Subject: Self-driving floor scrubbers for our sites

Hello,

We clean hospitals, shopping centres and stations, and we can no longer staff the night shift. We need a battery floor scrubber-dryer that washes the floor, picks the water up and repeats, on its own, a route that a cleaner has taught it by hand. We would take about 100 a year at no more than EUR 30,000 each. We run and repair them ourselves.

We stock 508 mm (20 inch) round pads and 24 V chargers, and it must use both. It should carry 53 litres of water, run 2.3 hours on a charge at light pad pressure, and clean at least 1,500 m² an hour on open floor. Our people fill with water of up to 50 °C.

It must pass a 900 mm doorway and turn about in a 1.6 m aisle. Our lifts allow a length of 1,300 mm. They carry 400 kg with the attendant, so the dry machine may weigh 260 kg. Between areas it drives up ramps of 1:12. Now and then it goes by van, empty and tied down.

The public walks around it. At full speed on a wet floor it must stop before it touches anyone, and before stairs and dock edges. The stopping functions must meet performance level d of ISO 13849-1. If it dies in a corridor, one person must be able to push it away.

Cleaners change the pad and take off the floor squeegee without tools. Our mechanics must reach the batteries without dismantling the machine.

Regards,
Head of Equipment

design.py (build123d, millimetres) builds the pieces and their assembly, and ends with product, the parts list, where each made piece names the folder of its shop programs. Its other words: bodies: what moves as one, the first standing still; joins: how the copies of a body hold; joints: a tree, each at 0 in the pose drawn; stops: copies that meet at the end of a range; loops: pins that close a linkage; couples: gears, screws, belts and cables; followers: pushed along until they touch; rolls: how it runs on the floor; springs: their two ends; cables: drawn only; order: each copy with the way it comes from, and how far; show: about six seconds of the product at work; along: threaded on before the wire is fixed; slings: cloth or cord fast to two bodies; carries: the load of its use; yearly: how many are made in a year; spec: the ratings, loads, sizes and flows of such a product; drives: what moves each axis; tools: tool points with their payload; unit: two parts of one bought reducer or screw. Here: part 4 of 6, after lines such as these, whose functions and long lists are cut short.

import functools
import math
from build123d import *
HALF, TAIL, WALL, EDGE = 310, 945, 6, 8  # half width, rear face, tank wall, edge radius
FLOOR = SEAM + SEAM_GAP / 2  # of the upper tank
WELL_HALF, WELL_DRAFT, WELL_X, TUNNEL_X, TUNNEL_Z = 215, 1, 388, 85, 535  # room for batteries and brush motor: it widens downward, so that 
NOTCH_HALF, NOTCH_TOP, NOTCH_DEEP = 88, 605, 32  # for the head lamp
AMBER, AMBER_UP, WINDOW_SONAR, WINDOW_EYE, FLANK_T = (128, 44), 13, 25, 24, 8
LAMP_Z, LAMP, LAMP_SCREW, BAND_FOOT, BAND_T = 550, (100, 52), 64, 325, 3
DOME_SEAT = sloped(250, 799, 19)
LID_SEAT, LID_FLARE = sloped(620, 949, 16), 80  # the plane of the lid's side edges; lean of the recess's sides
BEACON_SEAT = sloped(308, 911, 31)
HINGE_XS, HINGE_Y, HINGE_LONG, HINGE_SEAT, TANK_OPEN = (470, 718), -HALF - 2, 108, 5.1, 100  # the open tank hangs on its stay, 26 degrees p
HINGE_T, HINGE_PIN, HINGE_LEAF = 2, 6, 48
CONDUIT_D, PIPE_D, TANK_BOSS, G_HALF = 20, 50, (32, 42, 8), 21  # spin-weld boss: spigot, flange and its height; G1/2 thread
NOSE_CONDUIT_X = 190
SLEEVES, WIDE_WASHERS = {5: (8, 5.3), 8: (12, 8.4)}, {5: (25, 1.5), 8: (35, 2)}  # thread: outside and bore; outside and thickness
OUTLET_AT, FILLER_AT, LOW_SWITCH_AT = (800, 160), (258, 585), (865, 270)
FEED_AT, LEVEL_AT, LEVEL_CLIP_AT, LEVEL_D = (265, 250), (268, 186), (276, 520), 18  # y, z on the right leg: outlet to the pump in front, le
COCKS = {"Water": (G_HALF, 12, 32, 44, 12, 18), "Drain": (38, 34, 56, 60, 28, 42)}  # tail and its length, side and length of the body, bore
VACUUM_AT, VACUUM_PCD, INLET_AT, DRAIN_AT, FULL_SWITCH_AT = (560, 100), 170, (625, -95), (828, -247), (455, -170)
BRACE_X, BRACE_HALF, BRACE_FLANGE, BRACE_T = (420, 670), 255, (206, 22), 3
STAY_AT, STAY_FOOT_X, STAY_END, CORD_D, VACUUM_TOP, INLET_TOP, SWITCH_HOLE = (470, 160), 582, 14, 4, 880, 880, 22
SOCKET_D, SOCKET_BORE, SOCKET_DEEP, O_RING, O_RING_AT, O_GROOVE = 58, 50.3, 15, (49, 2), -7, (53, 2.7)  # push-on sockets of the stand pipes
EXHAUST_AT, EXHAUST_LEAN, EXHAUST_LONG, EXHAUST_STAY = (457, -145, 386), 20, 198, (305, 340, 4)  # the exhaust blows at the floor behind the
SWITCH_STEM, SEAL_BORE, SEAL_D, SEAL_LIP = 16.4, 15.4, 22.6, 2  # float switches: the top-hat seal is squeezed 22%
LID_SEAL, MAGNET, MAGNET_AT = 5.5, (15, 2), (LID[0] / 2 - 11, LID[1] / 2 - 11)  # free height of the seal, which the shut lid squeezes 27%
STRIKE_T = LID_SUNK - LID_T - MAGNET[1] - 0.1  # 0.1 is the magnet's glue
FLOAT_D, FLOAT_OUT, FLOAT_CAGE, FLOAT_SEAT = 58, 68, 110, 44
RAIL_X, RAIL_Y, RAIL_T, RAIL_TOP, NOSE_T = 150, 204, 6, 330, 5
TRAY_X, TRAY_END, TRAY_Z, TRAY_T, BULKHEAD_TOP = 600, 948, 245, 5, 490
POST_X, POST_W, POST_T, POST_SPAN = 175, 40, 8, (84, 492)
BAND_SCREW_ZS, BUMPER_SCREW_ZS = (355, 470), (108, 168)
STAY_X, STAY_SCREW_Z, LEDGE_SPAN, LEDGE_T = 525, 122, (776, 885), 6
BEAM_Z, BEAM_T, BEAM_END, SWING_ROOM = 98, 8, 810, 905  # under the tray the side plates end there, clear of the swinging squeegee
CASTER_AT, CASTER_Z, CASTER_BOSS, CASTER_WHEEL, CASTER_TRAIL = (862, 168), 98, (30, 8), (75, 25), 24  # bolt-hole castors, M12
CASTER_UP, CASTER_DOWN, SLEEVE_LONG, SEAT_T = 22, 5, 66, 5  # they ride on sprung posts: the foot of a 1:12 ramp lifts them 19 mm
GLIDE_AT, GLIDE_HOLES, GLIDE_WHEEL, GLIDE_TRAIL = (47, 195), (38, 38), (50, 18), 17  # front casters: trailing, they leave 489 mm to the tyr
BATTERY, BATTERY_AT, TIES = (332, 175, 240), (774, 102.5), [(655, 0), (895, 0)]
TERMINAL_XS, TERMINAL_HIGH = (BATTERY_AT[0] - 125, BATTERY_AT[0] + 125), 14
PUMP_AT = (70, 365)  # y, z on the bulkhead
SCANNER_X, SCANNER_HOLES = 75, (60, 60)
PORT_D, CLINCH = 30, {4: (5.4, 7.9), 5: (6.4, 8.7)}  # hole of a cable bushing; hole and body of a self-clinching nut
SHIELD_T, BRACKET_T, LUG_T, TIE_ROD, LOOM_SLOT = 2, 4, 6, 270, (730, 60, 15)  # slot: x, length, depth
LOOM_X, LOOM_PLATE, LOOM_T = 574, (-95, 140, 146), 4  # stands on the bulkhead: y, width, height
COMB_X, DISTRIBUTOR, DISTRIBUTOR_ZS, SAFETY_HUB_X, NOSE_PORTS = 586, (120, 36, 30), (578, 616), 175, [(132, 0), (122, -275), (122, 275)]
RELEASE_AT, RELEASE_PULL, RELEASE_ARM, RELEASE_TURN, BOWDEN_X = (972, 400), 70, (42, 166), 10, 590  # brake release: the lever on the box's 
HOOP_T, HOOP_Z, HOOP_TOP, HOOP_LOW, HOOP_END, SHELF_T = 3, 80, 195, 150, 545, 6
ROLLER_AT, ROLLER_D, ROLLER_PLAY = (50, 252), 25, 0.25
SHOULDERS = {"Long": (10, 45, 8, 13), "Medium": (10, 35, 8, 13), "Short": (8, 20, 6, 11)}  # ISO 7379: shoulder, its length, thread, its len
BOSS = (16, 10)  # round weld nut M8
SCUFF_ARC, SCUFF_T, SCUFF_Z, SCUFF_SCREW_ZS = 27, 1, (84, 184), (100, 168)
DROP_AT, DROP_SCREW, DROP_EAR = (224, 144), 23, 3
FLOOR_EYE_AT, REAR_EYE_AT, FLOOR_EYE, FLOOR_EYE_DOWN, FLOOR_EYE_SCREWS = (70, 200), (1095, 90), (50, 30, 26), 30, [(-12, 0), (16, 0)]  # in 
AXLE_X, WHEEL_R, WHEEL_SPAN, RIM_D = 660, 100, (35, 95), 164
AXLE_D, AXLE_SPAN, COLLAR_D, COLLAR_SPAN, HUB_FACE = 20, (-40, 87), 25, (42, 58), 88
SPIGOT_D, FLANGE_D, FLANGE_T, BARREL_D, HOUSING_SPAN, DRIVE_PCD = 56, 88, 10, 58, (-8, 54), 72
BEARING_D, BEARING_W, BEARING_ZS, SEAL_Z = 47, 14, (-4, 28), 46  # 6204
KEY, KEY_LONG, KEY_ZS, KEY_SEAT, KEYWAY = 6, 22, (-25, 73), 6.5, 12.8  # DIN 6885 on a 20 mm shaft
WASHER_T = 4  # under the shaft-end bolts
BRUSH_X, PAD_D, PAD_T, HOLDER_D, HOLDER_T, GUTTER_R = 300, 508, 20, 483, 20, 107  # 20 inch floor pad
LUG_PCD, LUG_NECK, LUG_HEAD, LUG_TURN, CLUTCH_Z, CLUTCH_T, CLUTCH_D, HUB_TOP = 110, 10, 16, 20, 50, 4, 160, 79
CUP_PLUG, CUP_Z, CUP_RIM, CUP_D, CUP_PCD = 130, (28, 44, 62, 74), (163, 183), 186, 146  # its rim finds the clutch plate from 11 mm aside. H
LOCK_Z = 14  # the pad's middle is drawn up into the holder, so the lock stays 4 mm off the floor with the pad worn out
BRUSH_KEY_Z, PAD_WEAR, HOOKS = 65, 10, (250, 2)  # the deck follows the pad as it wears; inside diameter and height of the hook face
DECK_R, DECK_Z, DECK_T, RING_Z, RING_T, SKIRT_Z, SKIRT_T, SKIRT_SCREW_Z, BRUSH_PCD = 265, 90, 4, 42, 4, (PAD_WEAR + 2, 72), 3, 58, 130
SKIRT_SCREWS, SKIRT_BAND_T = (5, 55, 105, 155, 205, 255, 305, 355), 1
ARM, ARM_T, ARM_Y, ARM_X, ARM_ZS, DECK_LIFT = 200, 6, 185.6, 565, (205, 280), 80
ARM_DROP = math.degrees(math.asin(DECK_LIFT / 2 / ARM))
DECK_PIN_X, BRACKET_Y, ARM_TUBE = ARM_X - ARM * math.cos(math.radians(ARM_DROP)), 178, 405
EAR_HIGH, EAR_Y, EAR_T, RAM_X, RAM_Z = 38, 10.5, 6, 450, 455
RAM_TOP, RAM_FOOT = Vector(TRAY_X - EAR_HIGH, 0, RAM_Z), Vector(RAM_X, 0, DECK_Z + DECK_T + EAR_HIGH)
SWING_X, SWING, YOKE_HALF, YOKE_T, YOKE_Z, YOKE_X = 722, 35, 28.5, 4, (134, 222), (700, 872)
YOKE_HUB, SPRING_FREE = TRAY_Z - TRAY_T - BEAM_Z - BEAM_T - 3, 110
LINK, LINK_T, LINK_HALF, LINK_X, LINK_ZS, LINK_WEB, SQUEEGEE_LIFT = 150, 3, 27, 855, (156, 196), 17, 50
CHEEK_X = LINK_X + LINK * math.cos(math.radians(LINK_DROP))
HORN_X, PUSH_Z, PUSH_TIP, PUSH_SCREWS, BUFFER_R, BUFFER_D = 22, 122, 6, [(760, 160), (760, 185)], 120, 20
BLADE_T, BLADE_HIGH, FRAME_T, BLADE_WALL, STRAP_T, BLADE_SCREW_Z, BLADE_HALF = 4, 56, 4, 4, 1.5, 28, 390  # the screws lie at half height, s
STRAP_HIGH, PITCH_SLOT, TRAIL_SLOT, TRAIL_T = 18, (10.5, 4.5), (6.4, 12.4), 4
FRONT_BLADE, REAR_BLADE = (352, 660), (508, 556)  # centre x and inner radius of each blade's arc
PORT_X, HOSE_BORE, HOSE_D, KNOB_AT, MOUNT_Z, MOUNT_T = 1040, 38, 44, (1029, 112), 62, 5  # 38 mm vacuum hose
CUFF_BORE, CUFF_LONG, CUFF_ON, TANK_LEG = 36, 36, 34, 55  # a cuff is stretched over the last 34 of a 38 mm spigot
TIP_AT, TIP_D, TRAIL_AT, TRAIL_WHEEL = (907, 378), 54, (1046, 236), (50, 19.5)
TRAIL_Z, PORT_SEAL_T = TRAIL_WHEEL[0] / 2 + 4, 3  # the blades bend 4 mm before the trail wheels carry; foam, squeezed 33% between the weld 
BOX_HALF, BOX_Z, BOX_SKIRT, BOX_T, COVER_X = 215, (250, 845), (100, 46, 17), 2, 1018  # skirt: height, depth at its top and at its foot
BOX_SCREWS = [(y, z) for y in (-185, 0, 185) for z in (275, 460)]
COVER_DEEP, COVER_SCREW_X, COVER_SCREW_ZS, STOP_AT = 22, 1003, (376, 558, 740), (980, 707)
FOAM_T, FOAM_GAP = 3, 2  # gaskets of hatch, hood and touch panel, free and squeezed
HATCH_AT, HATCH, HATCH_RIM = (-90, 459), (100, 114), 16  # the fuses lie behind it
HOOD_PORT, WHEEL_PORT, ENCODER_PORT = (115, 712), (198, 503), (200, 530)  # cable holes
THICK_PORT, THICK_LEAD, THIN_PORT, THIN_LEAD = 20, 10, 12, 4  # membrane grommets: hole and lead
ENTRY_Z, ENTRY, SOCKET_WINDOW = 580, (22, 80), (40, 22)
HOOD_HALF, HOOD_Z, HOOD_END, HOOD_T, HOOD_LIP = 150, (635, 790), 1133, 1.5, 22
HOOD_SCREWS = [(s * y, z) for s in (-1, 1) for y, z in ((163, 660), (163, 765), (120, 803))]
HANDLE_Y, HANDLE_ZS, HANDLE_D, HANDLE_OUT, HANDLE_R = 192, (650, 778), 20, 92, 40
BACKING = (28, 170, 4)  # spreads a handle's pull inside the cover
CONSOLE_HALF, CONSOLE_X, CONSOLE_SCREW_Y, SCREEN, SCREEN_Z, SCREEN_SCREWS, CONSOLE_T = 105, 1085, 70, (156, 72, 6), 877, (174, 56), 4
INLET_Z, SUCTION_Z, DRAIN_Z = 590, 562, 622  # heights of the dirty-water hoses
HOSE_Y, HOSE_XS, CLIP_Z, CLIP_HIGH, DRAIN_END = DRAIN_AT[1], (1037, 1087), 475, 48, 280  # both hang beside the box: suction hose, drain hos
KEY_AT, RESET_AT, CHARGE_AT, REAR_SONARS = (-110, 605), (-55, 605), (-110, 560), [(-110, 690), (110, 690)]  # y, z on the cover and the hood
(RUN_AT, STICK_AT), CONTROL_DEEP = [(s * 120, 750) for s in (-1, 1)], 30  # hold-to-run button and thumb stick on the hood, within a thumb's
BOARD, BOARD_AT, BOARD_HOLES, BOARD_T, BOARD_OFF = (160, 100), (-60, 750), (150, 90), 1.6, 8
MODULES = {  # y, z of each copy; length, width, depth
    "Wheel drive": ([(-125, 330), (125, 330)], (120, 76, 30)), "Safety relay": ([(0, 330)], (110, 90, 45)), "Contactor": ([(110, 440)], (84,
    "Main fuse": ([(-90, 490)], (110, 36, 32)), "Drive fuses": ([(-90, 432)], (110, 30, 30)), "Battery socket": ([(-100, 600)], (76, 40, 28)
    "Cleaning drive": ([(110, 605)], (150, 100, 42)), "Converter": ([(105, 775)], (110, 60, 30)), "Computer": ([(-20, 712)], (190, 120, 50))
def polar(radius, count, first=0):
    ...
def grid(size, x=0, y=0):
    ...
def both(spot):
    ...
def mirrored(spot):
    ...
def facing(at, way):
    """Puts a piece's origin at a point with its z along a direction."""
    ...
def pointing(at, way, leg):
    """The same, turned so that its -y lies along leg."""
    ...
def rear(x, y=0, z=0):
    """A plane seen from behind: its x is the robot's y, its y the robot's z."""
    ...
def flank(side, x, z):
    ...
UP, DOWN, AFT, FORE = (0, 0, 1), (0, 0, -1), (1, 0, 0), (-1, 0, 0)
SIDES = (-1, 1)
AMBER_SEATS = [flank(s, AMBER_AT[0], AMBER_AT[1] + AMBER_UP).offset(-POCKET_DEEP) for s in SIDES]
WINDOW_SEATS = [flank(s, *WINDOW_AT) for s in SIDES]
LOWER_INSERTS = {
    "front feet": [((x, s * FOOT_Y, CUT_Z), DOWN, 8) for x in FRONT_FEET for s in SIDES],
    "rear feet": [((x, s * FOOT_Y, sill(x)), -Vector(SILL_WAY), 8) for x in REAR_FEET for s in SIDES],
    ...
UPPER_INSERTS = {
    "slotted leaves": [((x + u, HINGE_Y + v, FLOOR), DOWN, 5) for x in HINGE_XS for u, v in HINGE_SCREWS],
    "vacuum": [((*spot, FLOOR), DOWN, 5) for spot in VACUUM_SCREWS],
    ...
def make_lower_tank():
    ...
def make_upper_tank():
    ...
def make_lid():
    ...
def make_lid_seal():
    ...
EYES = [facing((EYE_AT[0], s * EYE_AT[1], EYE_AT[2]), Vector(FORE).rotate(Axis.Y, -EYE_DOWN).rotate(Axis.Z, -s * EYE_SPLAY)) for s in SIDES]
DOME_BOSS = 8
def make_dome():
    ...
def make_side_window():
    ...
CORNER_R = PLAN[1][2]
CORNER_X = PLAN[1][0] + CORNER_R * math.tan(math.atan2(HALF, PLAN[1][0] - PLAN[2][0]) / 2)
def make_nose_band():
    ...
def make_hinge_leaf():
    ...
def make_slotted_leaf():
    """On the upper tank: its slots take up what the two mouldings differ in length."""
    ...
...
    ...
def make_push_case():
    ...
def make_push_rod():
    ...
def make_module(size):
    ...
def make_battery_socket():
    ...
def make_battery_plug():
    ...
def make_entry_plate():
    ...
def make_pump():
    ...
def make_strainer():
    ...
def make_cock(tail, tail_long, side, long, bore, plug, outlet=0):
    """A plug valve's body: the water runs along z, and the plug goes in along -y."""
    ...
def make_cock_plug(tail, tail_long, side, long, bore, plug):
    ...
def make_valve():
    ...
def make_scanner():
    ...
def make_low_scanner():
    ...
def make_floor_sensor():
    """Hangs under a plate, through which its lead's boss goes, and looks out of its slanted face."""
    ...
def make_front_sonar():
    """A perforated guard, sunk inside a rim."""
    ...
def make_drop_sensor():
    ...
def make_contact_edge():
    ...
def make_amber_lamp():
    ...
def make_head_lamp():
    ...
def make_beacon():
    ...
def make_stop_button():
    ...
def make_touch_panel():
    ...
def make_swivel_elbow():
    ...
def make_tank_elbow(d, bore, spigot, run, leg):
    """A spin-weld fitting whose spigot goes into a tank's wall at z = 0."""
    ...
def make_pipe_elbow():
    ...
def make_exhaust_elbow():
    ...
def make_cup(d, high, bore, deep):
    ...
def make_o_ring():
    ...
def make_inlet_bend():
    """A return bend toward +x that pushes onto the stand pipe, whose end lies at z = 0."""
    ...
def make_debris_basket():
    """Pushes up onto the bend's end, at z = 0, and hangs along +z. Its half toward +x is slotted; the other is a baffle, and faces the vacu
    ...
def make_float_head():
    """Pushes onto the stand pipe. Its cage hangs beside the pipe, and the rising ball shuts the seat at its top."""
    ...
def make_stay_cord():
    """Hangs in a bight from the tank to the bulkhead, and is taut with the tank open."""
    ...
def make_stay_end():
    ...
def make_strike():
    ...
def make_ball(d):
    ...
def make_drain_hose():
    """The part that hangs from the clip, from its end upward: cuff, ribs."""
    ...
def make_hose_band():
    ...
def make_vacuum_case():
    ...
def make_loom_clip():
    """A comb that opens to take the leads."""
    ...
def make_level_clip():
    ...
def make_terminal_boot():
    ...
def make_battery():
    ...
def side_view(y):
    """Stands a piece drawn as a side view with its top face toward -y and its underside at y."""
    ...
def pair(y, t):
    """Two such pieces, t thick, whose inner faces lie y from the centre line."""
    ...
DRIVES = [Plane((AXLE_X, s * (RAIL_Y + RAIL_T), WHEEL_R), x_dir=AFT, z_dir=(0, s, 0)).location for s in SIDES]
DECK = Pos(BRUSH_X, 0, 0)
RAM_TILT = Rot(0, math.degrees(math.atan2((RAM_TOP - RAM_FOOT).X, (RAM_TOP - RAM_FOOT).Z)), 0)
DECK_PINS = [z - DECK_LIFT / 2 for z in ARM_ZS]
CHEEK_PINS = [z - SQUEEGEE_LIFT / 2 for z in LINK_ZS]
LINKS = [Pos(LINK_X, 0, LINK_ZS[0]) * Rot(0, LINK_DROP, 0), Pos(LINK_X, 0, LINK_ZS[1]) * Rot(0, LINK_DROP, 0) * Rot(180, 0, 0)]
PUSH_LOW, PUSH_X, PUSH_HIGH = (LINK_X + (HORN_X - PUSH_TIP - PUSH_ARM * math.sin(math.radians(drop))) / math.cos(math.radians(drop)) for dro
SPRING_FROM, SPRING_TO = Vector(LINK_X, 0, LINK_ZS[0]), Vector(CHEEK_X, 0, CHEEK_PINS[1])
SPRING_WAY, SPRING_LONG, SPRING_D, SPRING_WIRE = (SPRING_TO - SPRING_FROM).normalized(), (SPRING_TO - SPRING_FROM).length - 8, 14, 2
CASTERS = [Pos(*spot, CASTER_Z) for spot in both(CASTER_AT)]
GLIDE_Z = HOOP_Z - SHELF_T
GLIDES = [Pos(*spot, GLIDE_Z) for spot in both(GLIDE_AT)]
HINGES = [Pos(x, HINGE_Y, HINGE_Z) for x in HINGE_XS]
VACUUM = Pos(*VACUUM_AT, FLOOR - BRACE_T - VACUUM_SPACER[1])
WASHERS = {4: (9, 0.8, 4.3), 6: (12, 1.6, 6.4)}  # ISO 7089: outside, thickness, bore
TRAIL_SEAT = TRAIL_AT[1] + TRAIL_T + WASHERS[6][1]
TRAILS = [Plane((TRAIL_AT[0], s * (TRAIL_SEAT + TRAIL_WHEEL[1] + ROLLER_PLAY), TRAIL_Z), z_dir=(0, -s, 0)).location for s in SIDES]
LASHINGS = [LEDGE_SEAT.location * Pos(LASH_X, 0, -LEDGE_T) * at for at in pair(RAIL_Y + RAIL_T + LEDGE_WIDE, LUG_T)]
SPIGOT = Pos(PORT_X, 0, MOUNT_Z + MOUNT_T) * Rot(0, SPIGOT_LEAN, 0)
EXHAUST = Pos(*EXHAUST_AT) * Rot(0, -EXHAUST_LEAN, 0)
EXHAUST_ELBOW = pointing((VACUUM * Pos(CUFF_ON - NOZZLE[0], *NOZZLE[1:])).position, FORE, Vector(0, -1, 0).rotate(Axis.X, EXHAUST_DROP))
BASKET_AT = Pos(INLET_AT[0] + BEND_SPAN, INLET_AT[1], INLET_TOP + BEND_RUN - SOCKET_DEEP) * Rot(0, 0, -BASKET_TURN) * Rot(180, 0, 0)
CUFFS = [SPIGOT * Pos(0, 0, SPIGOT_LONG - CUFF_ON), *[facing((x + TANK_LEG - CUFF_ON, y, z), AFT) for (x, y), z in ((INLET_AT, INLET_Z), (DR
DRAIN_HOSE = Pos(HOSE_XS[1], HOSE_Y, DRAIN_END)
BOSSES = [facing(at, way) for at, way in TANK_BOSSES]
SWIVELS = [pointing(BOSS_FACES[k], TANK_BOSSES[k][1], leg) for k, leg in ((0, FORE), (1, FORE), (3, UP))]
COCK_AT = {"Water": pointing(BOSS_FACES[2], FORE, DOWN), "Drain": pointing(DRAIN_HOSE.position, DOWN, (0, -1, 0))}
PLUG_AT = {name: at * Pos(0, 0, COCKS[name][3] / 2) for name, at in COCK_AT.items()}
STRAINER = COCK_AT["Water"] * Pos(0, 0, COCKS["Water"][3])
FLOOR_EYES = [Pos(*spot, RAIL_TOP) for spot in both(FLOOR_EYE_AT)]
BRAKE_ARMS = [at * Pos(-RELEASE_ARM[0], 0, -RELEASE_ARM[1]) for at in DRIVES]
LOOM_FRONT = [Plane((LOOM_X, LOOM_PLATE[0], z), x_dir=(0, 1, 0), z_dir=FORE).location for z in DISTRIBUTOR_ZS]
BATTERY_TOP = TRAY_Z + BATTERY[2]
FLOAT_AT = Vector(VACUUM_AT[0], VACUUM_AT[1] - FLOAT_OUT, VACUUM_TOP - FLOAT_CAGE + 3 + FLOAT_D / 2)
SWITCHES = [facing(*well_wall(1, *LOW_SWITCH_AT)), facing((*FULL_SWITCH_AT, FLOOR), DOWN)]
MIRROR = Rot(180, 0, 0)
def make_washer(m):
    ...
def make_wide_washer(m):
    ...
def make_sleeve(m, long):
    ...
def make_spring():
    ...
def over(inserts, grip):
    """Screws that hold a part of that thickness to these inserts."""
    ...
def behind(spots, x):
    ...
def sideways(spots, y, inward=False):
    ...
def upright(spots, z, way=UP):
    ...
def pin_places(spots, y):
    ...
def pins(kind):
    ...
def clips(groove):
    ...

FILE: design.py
def inserts(m):
    tables = {"lower inserts": LOWER_INSERTS, "upper inserts": UPPER_INSERTS, "console inserts": CONSOLE_INSERTS}
    return {use: [facing(at, way) for group in table.values() for at, way, size in group if size == m] for use, table in tables.items()}

def blade_fixings(blade, out, way):
    return [facing(Vector(blade[0], 0, BLADE_SCREW_Z) + ray * (blade[1] + out), ray * way) for ray in blade_screws(blade)]


# Screws and nuts take medium thread locker, those of covers none, ISO 7379 shoulder screws and shaft-end bolts high-strength, the drive lugs one that is safe on plastics.
SMALL = {  # piece: {use: places}
    "Screw M3x6": {"board": behind(grid(BOARD_HOLES, *BOARD_AT), TRAY_END + BOARD_OFF + BOARD_T),
                   **{f"{side} encoder": [at * Pos(x, y, BRAKE_END - 2) * MIRROR for x, y in ENCODER_SCREWS] for side, at in zip(("left", "right"), DRIVES)},
                   "scuff": [facing(*corner(s, SCUFF_ARC / 2, z, SCUFF_T)) for s in SIDES for z in SCUFF_SCREW_ZS],
                   "drop": sideways([(DROP_AT[0], DROP_AT[1] + v) for v in (-DROP_SCREW, DROP_SCREW)], HALF + DROP_EAR)},
    "Cap screw M4x40": {f"{side} brake": [at * Pos(x, y, BRAKE_END) * MIRROR for x, y in BRAKE_SCREWS] for side, at in zip(("left", "right"), DRIVES)},
    "Screw M4x8": {"hood": behind(HOOD_SCREWS, COVER_X + FOAM_GAP + HOOD_T),
                   "computer": behind(module_screws("Computer"), COVER_X + EAR), "hatch": behind(HATCH_HOLES, COVER_X + FOAM_GAP + BOX_T), "clip": behind(CLIP_SCREWS, COVER_X + EAR),
                   "pump": [facing((TRAY_X - EAR, y, z), FORE) for y, z in PUMP_SCREWS], "release": [RELEASE_PLANE.location * Pos(*spot, EAR) for spot in RELEASE_SCREWS],
                   "distributors": [facing((LOOM_X - EAR, y, z), FORE) for y, z in LOOM_SCREWS] + upright(SAFETY_HUB_SCREWS, RAIL_TOP + NOSE_T + EAR),
                   "rear eye": [REAR_EYE * Pos(*spot, HOOD_T) for spot in FLOOR_EYE_SCREWS],
                   "skirt": [DECK * Rot(0, 0, a) * facing((DECK_R + SKIRT_T + SKIRT_BAND_T, 0, SKIRT_SCREW_Z), AFT) for a in SKIRT_SCREWS]},
    "Screw M4x10": {"front blade": blade_fixings(FRONT_BLADE, -STRAP_T, -1), "rear blade": blade_fixings(REAR_BLADE, BLADE_T + STRAP_T, 1),
                    "pitch": sideways([(CHEEK_X, CHEEK_PINS[1])], YOKE_HALF + YOKE_T + WASHERS[4][1]), "floor eyes": [at * Pos(*spot, NOSE_T) for at in FLOOR_EYES for spot in FLOOR_EYE_SCREWS]},
    "Cover screw": {"cover": sideways([(COVER_SCREW_X, z) for z in COVER_SCREW_ZS], BOX_HALF)},
    "Screw M5x8": {"box": behind(BOX_SCREWS, TRAY_END + BOX_T),
                   "glides": upright([spot for at in both(GLIDE_AT) for spot in grid(GLIDE_HOLES, *at)], GLIDE_Z - 2.5, DOWN)},
    "Screw M5x10": {"band": sideways([(POST_X, z) for z in BAND_SCREW_ZS], HALF), "lower hinges": over(LOWER_INSERTS["hinges"], HINGE_T), "upper hinges": over(UPPER_INSERTS["slotted leaves"], HINGE_T),
                    "console": over(CONSOLE_INSERTS["feet"], HOOD_T)},
    "Screw M5x12": {"flanks": over(LOWER_INSERTS["flanks"], 4), "head lamp": over(LOWER_INSERTS["head lamp"], 4), "beacon": over(UPPER_INSERTS["beacon"], 4),
                    "panel": over(CONSOLE_INSERTS["panel"], FOAM_GAP + PANEL_T), "brace": over(UPPER_INSERTS["brace"], BRACE_T + WIDE_WASHERS[5][1]),
                    "scanner": upright(grid(SCANNER_HOLES, SCANNER_X), RAIL_TOP + NOSE_T), "push": sideways(PUSH_SCREWS, YOKE_HALF + YOKE_T), "low scanners": upright(LOW_SCANNER_HOLES, GLIDE_Z, DOWN)},
    "Screw M5x16": {"dome": over(LOWER_INSERTS["dome"], DOME_BOSS), "cup": [DECK * at for at in upright(CUP_SCREWS, CUP_Z[1])]},
    "Screw M5x20": {"vacuum": over(UPPER_INSERTS["vacuum"], BRACE_T + VACUUM_SPACER[1] + 4)},
    "Screw M8x12": {"bumper": sideways([(POST_X, z) for z in BUMPER_SCREW_ZS], HALF)},
    "Screw M8x16": {"guard stays": sideways([(STAY_X, STAY_SCREW_Z)], HALF),
                    "brush drive": [DECK * at for at in upright(polar(BRUSH_PCD / 2, 4, 45), DECK_Z, DOWN)],
                    "left bolt": [DRIVES[0] * Pos(0, 0, HUB_FACE + WASHER_T)], "right bolt": [DRIVES[1] * Pos(0, 0, HUB_FACE + WASHER_T)]},
    "Screw M8x20": {"rear feet": over(LOWER_INSERTS["rear feet"], LEDGE_T + WIDE_WASHERS[8][1]),
                    "front feet": over(LOWER_INSERTS["front feet"], NOSE_T + WIDE_WASHERS[8][1]),
                    "handles": [facing((COVER_X - BOX_T - BACKING[2], s * HANDLE_Y, z), FORE) for s in SIDES for z in HANDLE_ZS]},
    "Cap screw M5x16": {f"{side} motor": [at * Pos(x, y, MOTOR_FACE - MOTOR_FLANGE) * MIRROR for x, y in MOTOR_SCREWS] for side, at in zip(("left", "right"), DRIVES)},
    "Cap screw M6x16": {"brush motor": [DECK * at for at in upright(BRUSH_MOTOR_SCREWS, BRUSH_GEAR_TOP + MOTOR_FLANGE)]},
    "Cap screw M6x25": {"housings": [at * Pos(x, y, FLANGE_T) for at in DRIVES for x, y in polar(DRIVE_PCD / 2, 4, 45)]},
    "Nut M8": {"rod nuts": upright(TIES, TRAY_Z - TRAY_T, DOWN) + upright(TIES, TRAY_Z), "bar nuts": upright(TIES, BATTERY_TOP + BOX_T),
               "stay nuts": sideways([(STAY_X, STAY_SCREW_Z)], HALF - HOOP_T - BRACKET_T, True)},
    "Nut M6": {"trail nuts": sideways([(TRAIL_AT[0], TRAIL_Z)], TRAIL_AT[1], True)},
    "Washer M4": {"pitch washers": sideways([(CHEEK_X, CHEEK_PINS[1])], YOKE_HALF + YOKE_T)}, "Washer M6": {"trail washers": sideways([(TRAIL_AT[0], TRAIL_Z)], TRAIL_AT[1] + TRAIL_T)},
    "Jam nut M8": {"buffer nuts": upright(BUFFERS, BEAM_Z, DOWN)},
    "Nut M4": {"modules": behind(BOX_STUDS, TRAY_END + BOX_T + EAR)}, "Stud M4x10": {"studs": behind(BOX_STUDS, TRAY_END)},
    "Clinch nut M4": {"cover clinch nuts": [facing((COVER_X - BOX_T, *spot), FORE) for spot in COVER_NUTS],
                      "release clinch nuts": [RELEASE_PLANE.location * Pos(*spot, -BOX_T) * MIRROR for spot in RELEASE_SCREWS]},
    "Clinch nut M5": {"box clinch nuts": sideways([(COVER_SCREW_X, z) for z in COVER_SCREW_ZS], BOX_HALF - BOX_T, True)},
    "Long shoulder screw": {"buffer screws": upright(BUFFERS, BEAM_Z + BEAM_T + SHOULDERS["Long"][1])},
    "Medium shoulder screw": {"tip rollers": upright(both(TIP_AT), FRAME_TOP + BOSS[1] + SHOULDERS["Medium"][1]), "bumper rollers": upright(both(ROLLER_AT), GLIDE_Z - BOSS[1] - SHOULDERS["Medium"][1], DOWN)},
    "Short shoulder screw": {"trail wheels": sideways([(TRAIL_AT[0], TRAIL_Z)], TRAIL_SEAT + SHOULDERS["Short"][1])},
    "Weld nut": {"weld nuts": upright(both(TIP_AT), FRAME_TOP) + upright(both(KNOB_AT), MOUNT_Z - BOSS[1]), "roller nuts": upright(both(ROLLER_AT), GLIDE_Z, DOWN)},
    "End washer": {"left washer": [DRIVES[0] * Pos(0, 0, HUB_FACE)], "right washer": [DRIVES[1] * Pos(0, 0, HUB_FACE)]},
    "Spacer": {"vacuum spacers": over(UPPER_INSERTS["vacuum"], BRACE_T)}, "Strike": {"strikes": over(UPPER_INSERTS["strikes"], 0)}, "Magnet": {"magnets": over(UPPER_INSERTS["strikes"], STRIKE_T)},
    "Brace sleeve": {"brace sleeves": over(UPPER_INSERTS["brace"], 0)}, "Wide washer M5": {"brace washers": over(UPPER_INSERTS["brace"], BRACE_T)},
    "Front foot sleeve": {"front sleeves": over(LOWER_INSERTS["front feet"], 0)}, "Rear foot sleeve": {"rear sleeves": over(LOWER_INSERTS["rear feet"], 0)},
    "Wide washer M8": {"front washers": over(LOWER_INSERTS["front feet"], NOSE_T), "rear washers": over(LOWER_INSERTS["rear feet"], LEDGE_T)},
    "Insert M5": inserts(5), "Insert M8": inserts(8),
    "Panel nut": {"stop nuts": sideways([STOP_AT], BOX_HALF - BOX_T, True), "cover nuts": [facing((COVER_X - BOX_T, *spot), FORE) for spot in (KEY_AT, RESET_AT, CHARGE_AT)],
                  "hood nuts": [facing((HOOD_END - HOOD_T, *spot), FORE) for spot in (*REAR_SONARS, RUN_AT, STICK_AT)]},
    "Standoff": {"standoffs": behind(grid(BOARD_HOLES, *BOARD_AT), TRAY_END)},
    "Grommet": {"cover grommet": behind([HOOD_PORT], COVER_X), "nose grommets": upright(NOSE_PORTS, RAIL_TOP + NOSE_T), "brake grommet": [facing((BOWDEN_X, RAIL_Y + RAIL_T, WHEEL_R), (0, 1, 0))]},
    "Membrane grommet": {"wall grommets": behind(mirrored(WHEEL_PORT), TRAY_END + BOX_T), "hood grommet": upright([(CONSOLE_X, 0)], HOOD_Z[1] - HOOD_T, DOWN)},
    "Small membrane grommet": {"encoder grommets": behind(mirrored(ENCODER_PORT), TRAY_END + BOX_T)},
    "Bush 16": {"lower arm bushes": sideways([(ARM_X, ARM_ZS[0])], ARM_TUBE / 2), "upper arm bushes": sideways([(ARM_X, ARM_ZS[1])], ARM_TUBE / 2),
                "yoke bushes": upright([(SWING_X, 0)], BEAM_Z + BEAM_T + 1, DOWN) + upright([(SWING_X, 0)], BEAM_Z + BEAM_T + 1 + YOKE_HUB),
                "caster bushes": [at for spot in both(CASTER_AT) for at in upright([spot], SLEEVE_Z, DOWN) + upright([spot], SLEEVE_Z + SLEEVE_LONG)]},
    "Bush 12": {f"{name} eye bushes": sideways([(DECK_PIN_X, z)], ARM_Y, True) for name, z in zip(("lower", "upper"), DECK_PINS)},
    "Bush 8": {f"{name} link bushes": sideways([(LINK_X, front), (CHEEK_X, back)], LINK_HALF) for name, front, back in zip(("lower", "upper"), LINK_ZS, CHEEK_PINS)},
    "Hinge pin": pins("hinge_pin"), "Link pin": pins("link_pin"), "Actuator pin": pins("actuator_pin"), "Deck pin": pins("deck_pin"), "Swing pin": pins("swing_pin"), "Arm shaft": pins("arm_shaft"),
    **{f"Clip {groove}": clips(groove) for groove in CLIPS}}
SMALL["Clip 12"]["post clips"] = [Pos(x, y, POST_Z + POST_GRIP) * Rot(0, 0, math.copysign(90, y)) for x, y in both(CASTER_AT)]
SCREWS = {name: ("ISO4762" if name.startswith("Cap") else "ISO7380", *map(int, name.split("M")[-1].split("x"))) for name in SMALL if "crew M" in name}


def spread(name, shape=None):
    """All copies of a small part; screws are made from their name."""
    shape = shape or make_screw(*SCREWS[name])
    return [at * shape for spots in SMALL[name].values() for at in spots]


def each(places, shape):
    return [at * shape for at in places]


if __name__ == "__main__":
    assembly = Compound(children=[
        make_tray(),  # Tray-1
        *each(pair(RAIL_Y, RAIL_T), make_side_plate()),  # Side plate
        Pos(0, 0, RAIL_TOP) * make_nose_plate(),  # Nose plate-1
        rear(RAIL_X - SHIELD_T).location * make_splash_shield(),  # Splash shield-1
        Pos(0, 0, BEAM_Z) * make_caster_beam(),  # Caster beam-1
        *each([Pos(x, y, SEAT_Z) * Rot(0, 0, 180 * (y < 0)) for x, y in both(CASTER_AT)], make_caster_bracket()),  # Caster bracket
        *each(upright(both(CASTER_AT), SLEEVE_Z), make_caster_sleeve()),  # Caster sleeve
        *each(upright(both(CASTER_AT), POST_Z), make_caster_post()),  # Caster post
        *each(CASTERS, make_caster_spring()),  # Caster spring
        rear(LOOM_X).location * make_loom_plate(),  # Loom plate-1
        *each([Pos(POST_X, 0, 0) * at for at in pair(HALF - BAND_T - POST_T, POST_T)], make_post()),  # Post
        *each([Pos(STAY_X, s * (RAIL_Y + RAIL_T), 0) * Rot(0, 0, 90 - 90 * s) for s in SIDES], make_guard_stay()),  # Guard stay
        *each([LEDGE_SEAT.location * at for at in (Pos(0, -RAIL_Y - RAIL_T, 0) * MIRROR, Pos(0, RAIL_Y + RAIL_T, -LEDGE_T))], make_ledge()),  # Ledge
        *each([Pos(TRAY_X, 0, RAM_Z) * Rot(0, -90, 0) * at for at in pair(EAR_Y, EAR_T)] + [Pos(RAM_X, 0, DECK_TOP) * at for at in pair(EAR_Y, EAR_T)], make_ear()),  # Ear
        *each(LASHINGS, make_lashing_lug()),  # Lashing lug
        make_lower_tank(),  # Lower tank-1
        make_upper_tank(),  # Upper tank-1
        LID_SEAT.location * make_lid(),  # Lid-1
        LID_SEAT.location * make_lid_seal(),  # Lid seal-1
        DOME_SEAT.location * make_dome(),  # Dome-1
        *each(EYES, make_front_sonar()),  # Front sonar
        make_nose_band(),  # Nose band-1
        Plane((NOTCH_DEEP, 0, LAMP_Z), x_dir=(0, 1, 0), z_dir=FORE).location * make_head_lamp(),  # Head lamp-1
        *each([seat.location for seat in AMBER_SEATS], make_amber_lamp()),  # Amber lamp
        *each([seat.location for seat in WINDOW_SEATS], make_side_window()),  # Side window
        *each([seat.location * Pos(u, 0, 1.5) for seat in WINDOW_SEATS for u in (-WINDOW_EYE, WINDOW_EYE)], make_round((WINDOW_SONAR, 0, 6))),  # Side sonar
        BEACON_SEAT.location * make_beacon(),  # Beacon-1
        *each([seat.location * MIRROR for seat in AMBER_SEATS + WINDOW_SEATS], make_flank_conduit()),  # Flank conduit
        Pos(NOSE_CONDUIT_X, 0, TUNNEL_Z - 4) * make_nose_conduit(),  # Nose conduit-1
        BEACON_SEAT.location * MIRROR * make_beacon_conduit(),  # Beacon conduit-1
        *each(HINGES, make_hinge_leaf()),  # Hinge leaf
        *each([at * Rot(0, 180, 0) for at in HINGES], make_slotted_leaf()),  # Slotted leaf
        *each([facing(at, way) for at, way, _ in LOWER_INSERTS["rests"]], make_round((5, -8, 0), (25, 0, 2 * HINGE_SEAT))),  # Tank rest
        *each([facing((*STAY_AT, FLOOR - BRACE_T), DOWN), Pos(STAY_FOOT_X, STAY_AT[1], BULKHEAD_TOP)], make_stay_end()),  # Stay end
        make_stay_cord(),  # Stay cord-1
        Pos(*VACUUM_AT, FLOOR) * make_vacuum_pipe(),  # Vacuum pipe-1
        Pos(*INLET_AT, FLOOR - 20) * make_inlet_pipe(),  # Inlet pipe-1
        Pos(*VACUUM_AT, VACUUM_TOP) * make_float_head(),  # Float cage-1
        Pos(FLOAT_AT) * make_ball(FLOAT_D),  # Float-1
        Pos(*INLET_AT, INLET_TOP) * make_inlet_bend(),  # Inlet bend-1
        BASKET_AT * make_debris_basket(),  # Debris basket-1
        Pos(*VACUUM_AT, FLOOR - VACUUM_SEAL_T) * make_vacuum_gasket(),  # Vacuum gasket-1
        make_floor_brace(),  # Floor brace-1
        VACUUM * make_vacuum_case(),  # Vacuum motor-1
        VACUUM * make_round((12, -127, -119), (50, -119, -69), (12, -69, -50), (120, -50, -16)),  # Vacuum fan-1
        EXHAUST_ELBOW * make_exhaust_elbow(),  # Exhaust elbow-1
        EXHAUST * MIRROR * make_exhaust_pipe(),  # Exhaust pipe-1
        side_view(EXHAUST_AT[1] + EXHAUST_STAY[2] / 2) * make_exhaust_stay(),  # Exhaust stay-1
        pointing((*INLET_AT, FLOOR - 20), DOWN, AFT) * make_pipe_elbow(),  # Inlet elbow-1
        pointing((*DRAIN_AT, FLOOR), DOWN, AFT) * make_tank_elbow(HOSE_BORE, HOSE_BORE - 5, PIPE_D, FLOOR - DRAIN_Z, TANK_LEG),  # Drain outlet-1
        *each(BOSSES, make_round((TANK_BOSS[0], -WALL, 0), (TANK_BOSS[1], 0, TANK_BOSS[2]), bore=G_HALF)),  # Tank boss
        *each(SWIVELS, make_swivel_elbow()),  # Water outlet
        COCK_AT["Water"] * make_cock(*COCKS["Water"], G_HALF),  # Water cock-1
        PLUG_AT["Water"] * make_cock_plug(*COCKS["Water"]),  # Water cock plug-1
        STRAINER * make_strainer(),  # Strainer-1
        rear(TAIL, *LEVEL_CLIP_AT).location * make_level_clip(),  # Level clip-1
        pointing((TAIL, *FILLER_AT), AFT, UP) * make_tank_elbow(46, 40, PIPE_D, 34, 50),  # Filler-1
        Pos(TAIL + 34, FILLER_AT[0], FILLER_AT[1] + 34) * make_cup(56, 20, 44.5, 16),  # Filler cap-1
        SWITCHES[0] * make_round((15, -70, -10), (SWITCH_STEM, -10, SEAL_LIP), (26, SEAL_LIP, 18)),  # Low switch-1
        SWITCHES[1] * make_round((15, -190, -150), (8, -150, -10), (SWITCH_STEM, -10, SEAL_LIP), (26, SEAL_LIP, 14)),  # Full switch-1
        *each(SWITCHES, make_round((SEAL_D, -10, 0), (28, 0, SEAL_LIP), bore=SEAL_BORE)),  # Switch seal
        *each([Pos(*VACUUM_AT, VACUUM_TOP + O_RING_AT), Pos(*INLET_AT, INLET_TOP + O_RING_AT), BASKET_AT * Pos(0, 0, O_RING_AT)], make_o_ring()),  # O-ring
        *spread("Spacer", make_round((VACUUM_SPACER[0], 0, VACUUM_SPACER[1]), bore=5.3)),  # Spacer
        *spread("Strike", make_strike()),  # Strike
        *spread("Magnet", make_round((MAGNET[0], 0, MAGNET[1]))),  # Magnet
        make_hoop(),  # Hoop-1
        *each([Pos(0, 0, HOOP_Z) * MIRROR, Pos(0, 0, GLIDE_Z)], make_shelf()),  # Shelf
        *each([Pos(CORNER_X, s * (HALF - CORNER_R), 0) * Rot(0, 0, s * (90 + SCUFF_ARC / 2)) for s in SIDES], make_scuff_plate()),  # Scuff plate
        make_contact_edge(),  # Contact edge-1
        *each([flank(s, *DROP_AT).location for s in SIDES], make_drop_sensor()),  # Drop sensor
        *each(upright(both(ROLLER_AT), GLIDE_Z - BOSS[1] - ROLLER_LONG - ROLLER_PLAY), make_bumper_roller()),  # Bumper roller
        Pos(SCANNER_X, 0, RAIL_TOP) * make_scanner(),  # Scanner-1
        *each(LOW_SCANNERS, make_low_scanner()),  # Low scanner
        *each([*FLOOR_EYES, REAR_EYE], make_floor_sensor()),  # Floor sensor
        *each(behind(REAR_SONARS, HOOD_END), make_round((22, -25, 0), (30, 0, 3))),  # Rear sonar
        *each([*LOOM_FRONT, Pos(SAFETY_HUB_X, 0, RAIL_TOP + NOSE_T) * Rot(0, 0, 90)], make_module(DISTRIBUTOR)),  # Distributor
        *each(CASTERS, make_caster_head()),  # Caster plate
        *each(CASTERS, make_fork(CASTER_Z, CASTER_WHEEL, CASTER_TRAIL, -8, 62)),  # Caster fork
        *each([at * facing((CASTER_TRAIL, 0, CASTER_WHEEL[0] / 2 - CASTER_Z), (0, 1, 0)) for at in CASTERS], make_caster_wheel(*CASTER_WHEEL)),  # Caster wheel
        *each(GLIDES, make_caster_plate()),  # Front caster plate
        *each(GLIDES, make_fork(GLIDE_Z, GLIDE_WHEEL, GLIDE_TRAIL, -7.5, 38)),  # Front caster fork
        *each([at * facing((GLIDE_TRAIL, 0, GLIDE_WHEEL[0] / 2 - GLIDE_Z), (0, 1, 0)) for at in GLIDES], make_caster_wheel(*GLIDE_WHEEL)),  # Front caster wheel
        *each(DRIVES, make_wheel_reducer()),  # Wheel reducer
        *each(DRIVES, make_wheel_reducer_output()),  # Wheel reducer output
        *each(DRIVES, make_round((24, -72, -53), bore=12)),  # Wheel reducer input
        *each(DRIVES, make_wheel_stator()),  # Wheel stator
        *each(DRIVES, make_wheel_rotor()),  # Wheel rotor
        *each(DRIVES, make_wheel_brake()),  # Wheel brake
        *each(BRAKE_ARMS, make_brake_arm()),  # Brake arm
        RELEASE_PLANE.location * make_release_base(),  # Release base-1
        RELEASE_PLANE.location * make_release_lever(),  # Release lever-1

        *each(DRIVES, make_round((48, MOTOR_END - 9.5, MOTOR_END - 3.5), bore=12)),  # Brake disc
        *each(DRIVES, make_wheel_encoder()),  # Wheel encoder
        *each(DRIVES, make_round((18, BRAKE_END - 11, BRAKE_END - 2), bore=12)),  # Encoder magnet
        *each(DRIVES, make_axle_housing()),  # Axle housing
        *each([at * Pos(0, 0, z) for at in DRIVES for z in BEARING_ZS], make_round((BEARING_D, 0, BEARING_W), bore=29)),  # Bearing outer ring
        *each([at * Pos(0, 0, z) for at in DRIVES for z in BEARING_ZS], make_round((28.6, 0, BEARING_W), bore=AXLE_D)),  # Bearing inner ring
        *each([at * Pos(0, 0, BEARING_ZS[0] + BEARING_W) for at in DRIVES], make_bearing_spacer()),  # Bearing spacer
        *each([at * Pos(0, 0, BEARING_ZS[0] + BEARING_W) for at in DRIVES], make_axle_spacer()),  # Axle spacer
        *each([at * Pos(0, 0, RING_GROOVE[1]) for at in DRIVES], make_circlip(42, RING_GROOVE[0], 1.75)),  # Bore circlip
        *each([at * Pos(0, 0, BEARING_ZS[0] - 1.3) for at in DRIVES], make_circlip(CLIP_GROOVE[0], 24, 1.2)),  # Shaft circlip
        *each([at * Pos(0, 0, SEAL_Z) for at in DRIVES], make_round((BEARING_D, 0, 7), bore=COLLAR_D)),  # Lip seal
        *each(DRIVES, make_axle()),  # Axle
        *each([at * Pos(0, 0, z) for at in DRIVES for z in KEY_ZS] + [DECK * Pos(0, 0, BRUSH_KEY_Z)], make_key()),  # Key
        *each(DRIVES, make_wheel_disc()),  # Wheel disc
        *each(DRIVES, make_tyre()),  # Tyre
        DECK * Pos(0, 0, DECK_Z) * make_deck_plate(),  # Deck plate-1
        DECK * make_deck_ring(),  # Deck ring-1
        DECK * make_skirt(),  # Skirt-1
        DECK * make_skirt_band(),  # Skirt band-1
        *each([Pos(DECK_PIN_X, 0, DECK_TOP) * at for at in pair(BRACKET_Y, ARM_T)], make_deck_bracket()),  # Deck bracket
        *each([Pos(ARM_X, 0, z) * Rot(0, -ARM_DROP, 0) * at for z in ARM_ZS for at in pair(ARM_Y, ARM_T)], make_arm()),  # Arm
        *each(pin_places([(ARM_X, z) for z in ARM_ZS], ARM_TUBE / 2), make_arm_tube()),  # Arm tube
        Pos(RAM_TOP) * RAM_TILT * make_ram_case(),  # Deck actuator-1
        Pos(RAM_FOOT) * RAM_TILT * make_ram_rod(),  # Deck actuator rod-1
        DECK * make_brush_reducer(),  # Brush reducer-1
        DECK * make_brush_shaft(),  # Brush shaft-1
        DECK * make_round((30, 143, 161), bore=17),  # Brush reducer input-1
        DECK * make_brush_stator(),  # Brush stator-1
        DECK * make_brush_rotor(),  # Brush rotor-1
        DECK * Pos(0, 0, BRUSH_MOTOR_TOP) * make_round((BRUSH_MOTOR_BORE, -6, 0), (22, 0, 1.5)),  # Motor cap-1
        DECK * Pos(0, 0, CLUTCH_Z) * make_brush_hub(),  # Brush hub-1
        DECK * Pos(0, 0, CLUTCH_Z) * make_clutch_plate(),  # Clutch plate-1
        DECK * make_ball_bolt(),  # Ball bolt-1
        DECK * make_guide_cup(),  # Guide cup-1
        *each([DECK * Pos(x, y, CUP_Z[1]) for x, y in polar(LUG_PCD / 2, 3)], make_drive_lug()),  # Drive lug
        DECK * Pos(0, 0, PAD_T) * make_pad_holder(),  # Pad holder-1
        DECK * make_round((HOLDER_D - 1, PAD_T - HOOKS[1], PAD_T), bore=HOOKS[0]),  # Hook face-1
        DECK * make_pad(),  # Pad-1
        DECK * make_round((111, LOCK_Z, LOCK_Z + 3), (83, LOCK_Z + 3, CUP_Z[0]), (12, CUP_Z[0], CUP_Z[0] + 9)),  # Pad lock-1
        DECK * Pos(0, GUTTER_R, DECK_TOP) * Rot(0, 0, 90) * make_valve(),  # Valve-1
        BULKHEAD_FRONT.location * Pos(PUMP_AT[0], -PUMP_AT[1]) * make_pump(),  # Pump-1
        Pos(0, 0, YOKE_Z[1] - YOKE_T) * make_yoke_top(),  # Yoke top-1
        *each(pair(YOKE_HALF, YOKE_T), make_yoke_side()),  # Yoke side
        Pos(SWING_X, 0, BEAM_Z + BEAM_T + 1) * make_yoke_hub(),  # Yoke hub-1
        *each(upright(BUFFERS, BEAM_Z + BEAM_T), make_round((BUFFER_D, 0, SHOULDERS["Long"][1]), bore=SHOULDERS["Long"][0])),  # Buffer
        *each(LINKS, make_link()),  # Link
        LINKS[0] * rear(HORN_X, 0, -LINK_WEB).location * make_horn(),  # Horn-1
        facing(SPRING_FROM + SPRING_WAY * 4, SPRING_WAY) * make_spring(),  # Spring-1
        make_push_case(),  # Squeegee actuator-1
        facing((PUSH_X, 0, PUSH_Z), AFT) * make_push_rod(),  # Squeegee actuator rod-1
        *each(pair(YOKE_HALF, YOKE_T), make_cheek()),  # Cheek
        Pos(0, 0, MOUNT_Z) * make_mount_plate(),  # Mount plate-1
        facing((CHEEK_X, -YOKE_HALF, CHEEK_PINS[1]), (0, 1, 0)) * make_pitch_pin(),  # Pitch pin-1
        SPIGOT * make_hose_spigot(),  # Hose spigot-1
        Pos(0, 0, MOUNT_Z - PORT_SEAL_T) * make_port_gasket(),  # Port gasket-1
        Pos(0, 0, BLADE_HIGH) * make_squeegee_plate(),  # Squeegee plate-1
        Pos(FRONT_BLADE[0], 0, 0) * make_front_wall(),  # Front wall-1
        Pos(FRONT_BLADE[0], 0, 0) * make_front_blade(),  # Front blade-1
        Pos(FRONT_BLADE[0], 0, 0) * make_front_strap(),  # Front strap-1
        Pos(REAR_BLADE[0], 0, 0) * make_rear_wall(),  # Rear wall-1
        Pos(REAR_BLADE[0], 0, 0) * make_rear_blade(),  # Rear blade-1
        Pos(REAR_BLADE[0], 0, 0) * make_rear_strap(),  # Rear strap-1
        *each([Pos(TRAIL_AT[0], 0, TRAIL_Z) * at for at in pair(TRAIL_AT[1], TRAIL_T)], make_trail_lug()),  # Trail lug
        *each(TRAILS, make_trail_wheel()),  # Trail wheel
        *each(upright(both(TIP_AT), FRAME_TOP + BOSS[1] + ROLLER_LONG + ROLLER_PLAY, DOWN), make_tip_roller()),  # Tip roller
        *each(upright(both(KNOB_AT), MOUNT_Z + MOUNT_T), make_knob()),  # Knob
        *each([Pos(*spot, TRAY_Z) for spot in both(BATTERY_AT)], make_battery()),  # Battery
        *each(GUIDES, make_battery_stop()),  # Battery stop
        *each(GUIDES, make_battery_pad()),  # Battery pad
        Pos(0, 0, BATTERY_TOP) * make_battery_bar(),  # Battery bar-1
        *each(upright([(x, s * BATTERY_AT[1]) for s in SIDES for x in TERMINAL_XS], BATTERY_TOP), make_terminal_boot()),  # Terminal boot
        Pos(COMB_X, 0, BULKHEAD_TOP) * make_loom_clip(),  # Loom clip-1
        *each(upright(TIES, BATTERY_TOP + 16), make_round((8, -TIE_ROD, 0))),  # Tie rod
        *spread("Nut M8", make_nut(8, 13, 6.8)),  # Nut M8
        *spread("Jam nut M8", make_nut(8, 13, 4)),  # Jam nut M8
        BOX_PLANE.location * make_rear_box(),  # Rear box-1
        COVER_FRAME.location * make_rear_cover(),  # Rear cover-1
        COVER_FRAME.offset(BOX_T).location * make_cover_gasket(),  # Cover gasket-1
        rear(COVER_X + FOAM_GAP, *HATCH_AT).location * make_fuse_hatch(),  # Fuse hatch-1
        rear(COVER_X, *HATCH_AT).location * make_hatch_gasket(),  # Hatch gasket-1
        rear(TRAY_END + BOX_T, 0, ENTRY_Z).location * make_entry_plate(),  # Entry plate-1
        HOOD_PLANE.location * make_hood(),  # Hood-1
        rear(COVER_X).location * make_hood_gasket(),  # Hood gasket-1
        make_console(),  # Console-1
        rear(HOOD_END, 0, SCREEN_Z).location * make_panel_gasket(),  # Panel gasket-1
        rear(HOOD_END + FOAM_GAP, 0, SCREEN_Z).location * make_touch_panel(),  # Touch panel-1
        *each([Pos(COVER_X, s * HANDLE_Y, HANDLE_ZS[0]) for s in SIDES], make_handle()),  # Handle
        *each(behind([(s * HANDLE_Y, sum(HANDLE_ZS) / 2) for s in SIDES], COVER_X - BOX_T - BACKING[2]), make_handle_plate()),  # Handle plate
        *each(sideways([STOP_AT], BOX_HALF), make_stop_button()),  # Stop button
        facing((COVER_X, *KEY_AT), AFT) * make_round((22, -36, 0), (29, 0, 12)),  # Key switch-1
        facing((COVER_X, *RESET_AT), AFT) * make_round((22, -30, 0), (29, 0, 8)),  # Reset button-1
        facing((HOOD_END, *RUN_AT), AFT) * make_round((22, -CONTROL_DEEP, 0), (29, 0, 4), (20, 4, 7)),  # Run button-1
        facing((HOOD_END, *STICK_AT), AFT) * make_round((22, -CONTROL_DEEP, 0), (29, 0, 2), (10, 2, 5), (18, 5, 8)),  # Thumb stick-1
        facing((COVER_X, *CHARGE_AT), AFT) * make_round((22, -26, 0), (36, 0, 14)),  # Charging socket-1
        *each(behind(MODULES["Wheel drive"][0], TRAY_END + BOX_T), make_module(MODULES["Wheel drive"][1])),  # Wheel drive
        *each(behind(MODULES["Safety relay"][0], TRAY_END + BOX_T), make_module(MODULES["Safety relay"][1])),  # Safety relay
        *each(behind(MODULES["Contactor"][0], TRAY_END + BOX_T), make_module(MODULES["Contactor"][1])),  # Contactor
        *each(behind(MODULES["Main fuse"][0], TRAY_END + BOX_T), make_module(MODULES["Main fuse"][1])),  # Main fuse
        *each(behind(MODULES["Drive fuses"][0], TRAY_END + BOX_T), make_module(MODULES["Drive fuses"][1])),  # Drive fuses
        *each(behind(MODULES["Battery socket"][0], TRAY_END + BOX_T), make_battery_socket()),  # Battery socket
        *each(behind(MODULES["Battery socket"][0], TRAY_END + BOX_T), make_battery_plug()),  # Battery plug
        *each(behind(MODULES["Cleaning drive"][0], TRAY_END + BOX_T), make_module(MODULES["Cleaning drive"][1])),  # Cleaning drive
        *each(behind(MODULES["Converter"][0], TRAY_END + BOX_T), make_module(MODULES["Converter"][1])),  # Converter
        *each(behind(MODULES["Computer"][0], COVER_X), make_module(MODULES["Computer"][1])),  # Computer
        rear(TRAY_END + BOARD_OFF, *BOARD_AT).location * make_io_board(),  # IO board-1
        DRAIN_HOSE * make_drain_hose(),  # Drain hose-1
        *each([at * Pos(0, 0, 8) * Rot(0, 0, turn) for at, turn in ((DRAIN_HOSE, 90), (CUFFS[1], 0), (CUFFS[2], 0), (EXHAUST_ELBOW, 180), (CUFFS[3], 180))], make_hose_band()),  # Hose band
        COCK_AT["Drain"] * make_cock(*COCKS["Drain"]),  # Drain cock-1
        PLUG_AT["Drain"] * Rot(0, 90, 0) * make_cock_plug(*COCKS["Drain"]),  # Drain cock plug-1
        Pos(COVER_X, HOSE_Y, CLIP_Z) * make_hose_clip(),  # Hose clip-1
        *each(CUFFS, make_round((HOSE_D + 4, 0, CUFF_LONG), bore=CUFF_BORE)),  # Hose cuff
        *spread("Screw M3x6"),  # Screw M3x6
        *spread("Screw M4x8"),  # Screw M4x8
        *spread("Screw M4x10"),  # Screw M4x10
        *spread("Screw M5x8"),  # Screw M5x8
        *spread("Screw M5x10"),  # Screw M5x10
        *spread("Screw M5x12"),  # Screw M5x12
        *spread("Screw M5x16"),  # Screw M5x16
        *spread("Screw M5x20"),  # Screw M5x20
        *spread("Screw M8x12"),  # Screw M8x12
        *spread("Screw M8x16"),  # Screw M8x16
        *spread("Screw M8x20"),  # Screw M8x20
        *spread("Cap screw M4x40"),  # Cap screw M4x40
        *spread("Cap screw M5x16"),  # Cap screw M5x16
        *spread("Cap screw M6x16"),  # Cap screw M6x16
        *spread("Cap screw M6x25"),  # Cap screw M6x25
        *spread("Nut M4", make_nut(4, 7, 3.2)),  # Nut M4
        *spread("Nut M6", make_nut(6, 10, 5.2)),  # Nut M6
        *spread("Washer M4", make_washer(4)),  # Washer M4
        *spread("Washer M6", make_washer(6)),  # Washer M6
        *spread("Wide washer M5", make_wide_washer(5)),  # Wide washer M5
        *spread("Wide washer M8", make_wide_washer(8)),  # Wide washer M8
        *spread("Brace sleeve", make_sleeve(5, BRACE_T)),  # Brace sleeve
        *spread("Front foot sleeve", make_sleeve(8, NOSE_T)),  # Front foot sleeve
        *spread("Rear foot sleeve", make_sleeve(8, LEDGE_T)),  # Rear foot sleeve
        *spread("Stud M4x10", make_round((4, 0, 10))),  # Stud M4x10
        *spread("Clinch nut M4", make_clinch_nut(4)),  # Clinch nut M4
        *spread("Clinch nut M5", make_clinch_nut(5)),  # Clinch nut M5
        *spread("Long shoulder screw", make_shoulder_screw(*SHOULDERS["Long"])),  # Long shoulder screw
        *spread("Medium shoulder screw", make_shoulder_screw(*SHOULDERS["Medium"])),  # Medium shoulder screw
        *spread("Short shoulder screw", make_shoulder_screw(*SHOULDERS["Short"])),  # Short shoulder screw
        *spread("Cover screw", make_cover_screw()),  # Cover screw
        *spread("Weld nut", make_round((BOSS[0], 0, BOSS[1]), bore=8)),  # Weld nut
        *spread("End washer", make_round((30, 0, WASHER_T), bore=8.4)),  # End washer
        *spread("Insert M5", make_insert(5)),  # Insert M5
        *spread("Insert M8", make_insert(8)),  # Insert M8
        *spread("Panel nut", make_round((29, 0, 6), bore=22)),  # Panel nut
        *spread("Standoff", make_round((4.2, 0, BOARD_OFF), bore=3)),  # Standoff
        *spread("Grommet", make_round((PORT_D, -6, 0), (PORT_D + 4, 0, 1.5), bore=PORT_D - 3)),  # Grommet
        *spread("Membrane grommet", make_membrane(THICK_PORT, THICK_LEAD)),  # Membrane grommet
        *spread("Small membrane grommet", make_membrane(THIN_PORT, THIN_LEAD)),  # Small membrane grommet
        *spread("Bush 16", make_round((18, -16, 0), (24, 0, 1), bore=16.04)),  # Bush 16
        *spread("Bush 12", make_round((14, -5, 0), (20, 0, 1), bore=12.04)),  # Bush 12
        *spread("Bush 8", make_round((10, -3, 0), (15, 0, 1), bore=8.04)),  # Bush 8
        *spread("Hinge pin", make_hinge_pin()),  # Hinge pin
        *spread("Link pin", make_link_pin()),  # Link pin
        *spread("Actuator pin", make_actuator_pin()),  # Actuator pin
        *spread("Deck pin", make_deck_pin()),  # Deck pin
        *spread("Swing pin", make_swing_pin()),  # Swing pin
        *spread("Arm shaft", make_arm_shaft()),  # Arm shaft
        *spread("Clip 5", make_clip(5)),  # Clip 5
        *spread("Clip 6", make_clip(6)),  # Clip 6
        *spread("Clip 8", make_clip(8)),  # Clip 8
        *spread("Clip 9", make_clip(9)),  # Clip 9
        *spread("Clip 12", make_clip(12)),  # Clip 12
    ])


# ---- The product's description

def copies(piece, *numbers):
    return [f"{piece}-{n}" for n in numbers]


def ones(*pieces, n=1):
    return [f"{piece}-{n}" for piece in pieces]


def placed(use):
    """(copy, place) of the small parts of one use."""
    return [(f"{piece}-{k + 1}", at) for piece, uses in SMALL.items() for k, (u, at) in enumerate((u, at) for u, spots in uses.items() for at in spots) if u == use]


def named(*uses):
    return [name for use in uses for name, _ in placed(use)]


def put(names, way, travel):
    return {"put": [names] if isinstance(names, str) else names, "from": [round(v, 5) + 0 for v in way], "travel": travel}


def fit(*uses, travel=30, axis=Vector(0, 0, 1)):
    """Steps that bring small parts in along one of their own axes, one step for each direction."""
    steps = []
    for use in uses:
        ways = {}
        for name, at in placed(use):
            ways.setdefault(tuple(round(v, 5) + 0 for v in (at * Pos(axis)).position - at.position), []).append(name)
        steps += [put(names, way, travel) for way, names in ways.items()]
    return steps


def pin_in(use, travel):
    return fit(use, travel=travel, axis=Vector(0, 0, -1)) + fit(use + " clips", travel=16, axis=Vector(-1, 0, 0))


def group(name, first, *steps):
    return {"group": name, "steps": [{"put": [first] if isinstance(first, str) else first}, *steps]}


def by_side(piece, travel, first=1):
    return [put(f"{piece}-{first + k}", (0, s, 0), travel) for k, s in enumerate(SIDES)]


def joined(how, to, *names):
    return [[name, to, how] for name in names]


def made(material, finish, *names, **more):
    return {name: {"folder": name.lower().replace(" ", "_"), "material": material, "finish": finish, **more} for name in names}


def bought(what, finish, grams, material=None, threads=(), **more):
    return {"bought": what, "finish": finish, "grams": grams, **({"material": material} if material else {}), **({"threads": list(threads)} if threads else {}), **more}


PITCH = {3: 0.5, 4: 0.7, 5: 0.8, 6: 1, 8: 1.25, 12: 1.75, G_HALF: 1.814, 22: 1.5}


def thread(d, start, end, male=False):
    return {"male": male, "d": d, "pitch": PITCH[d], "from": list(start), "to": list(end)}


def stud(d, top, end):
    return [thread(d, (0, 0, top), (0, 0, end), True)]
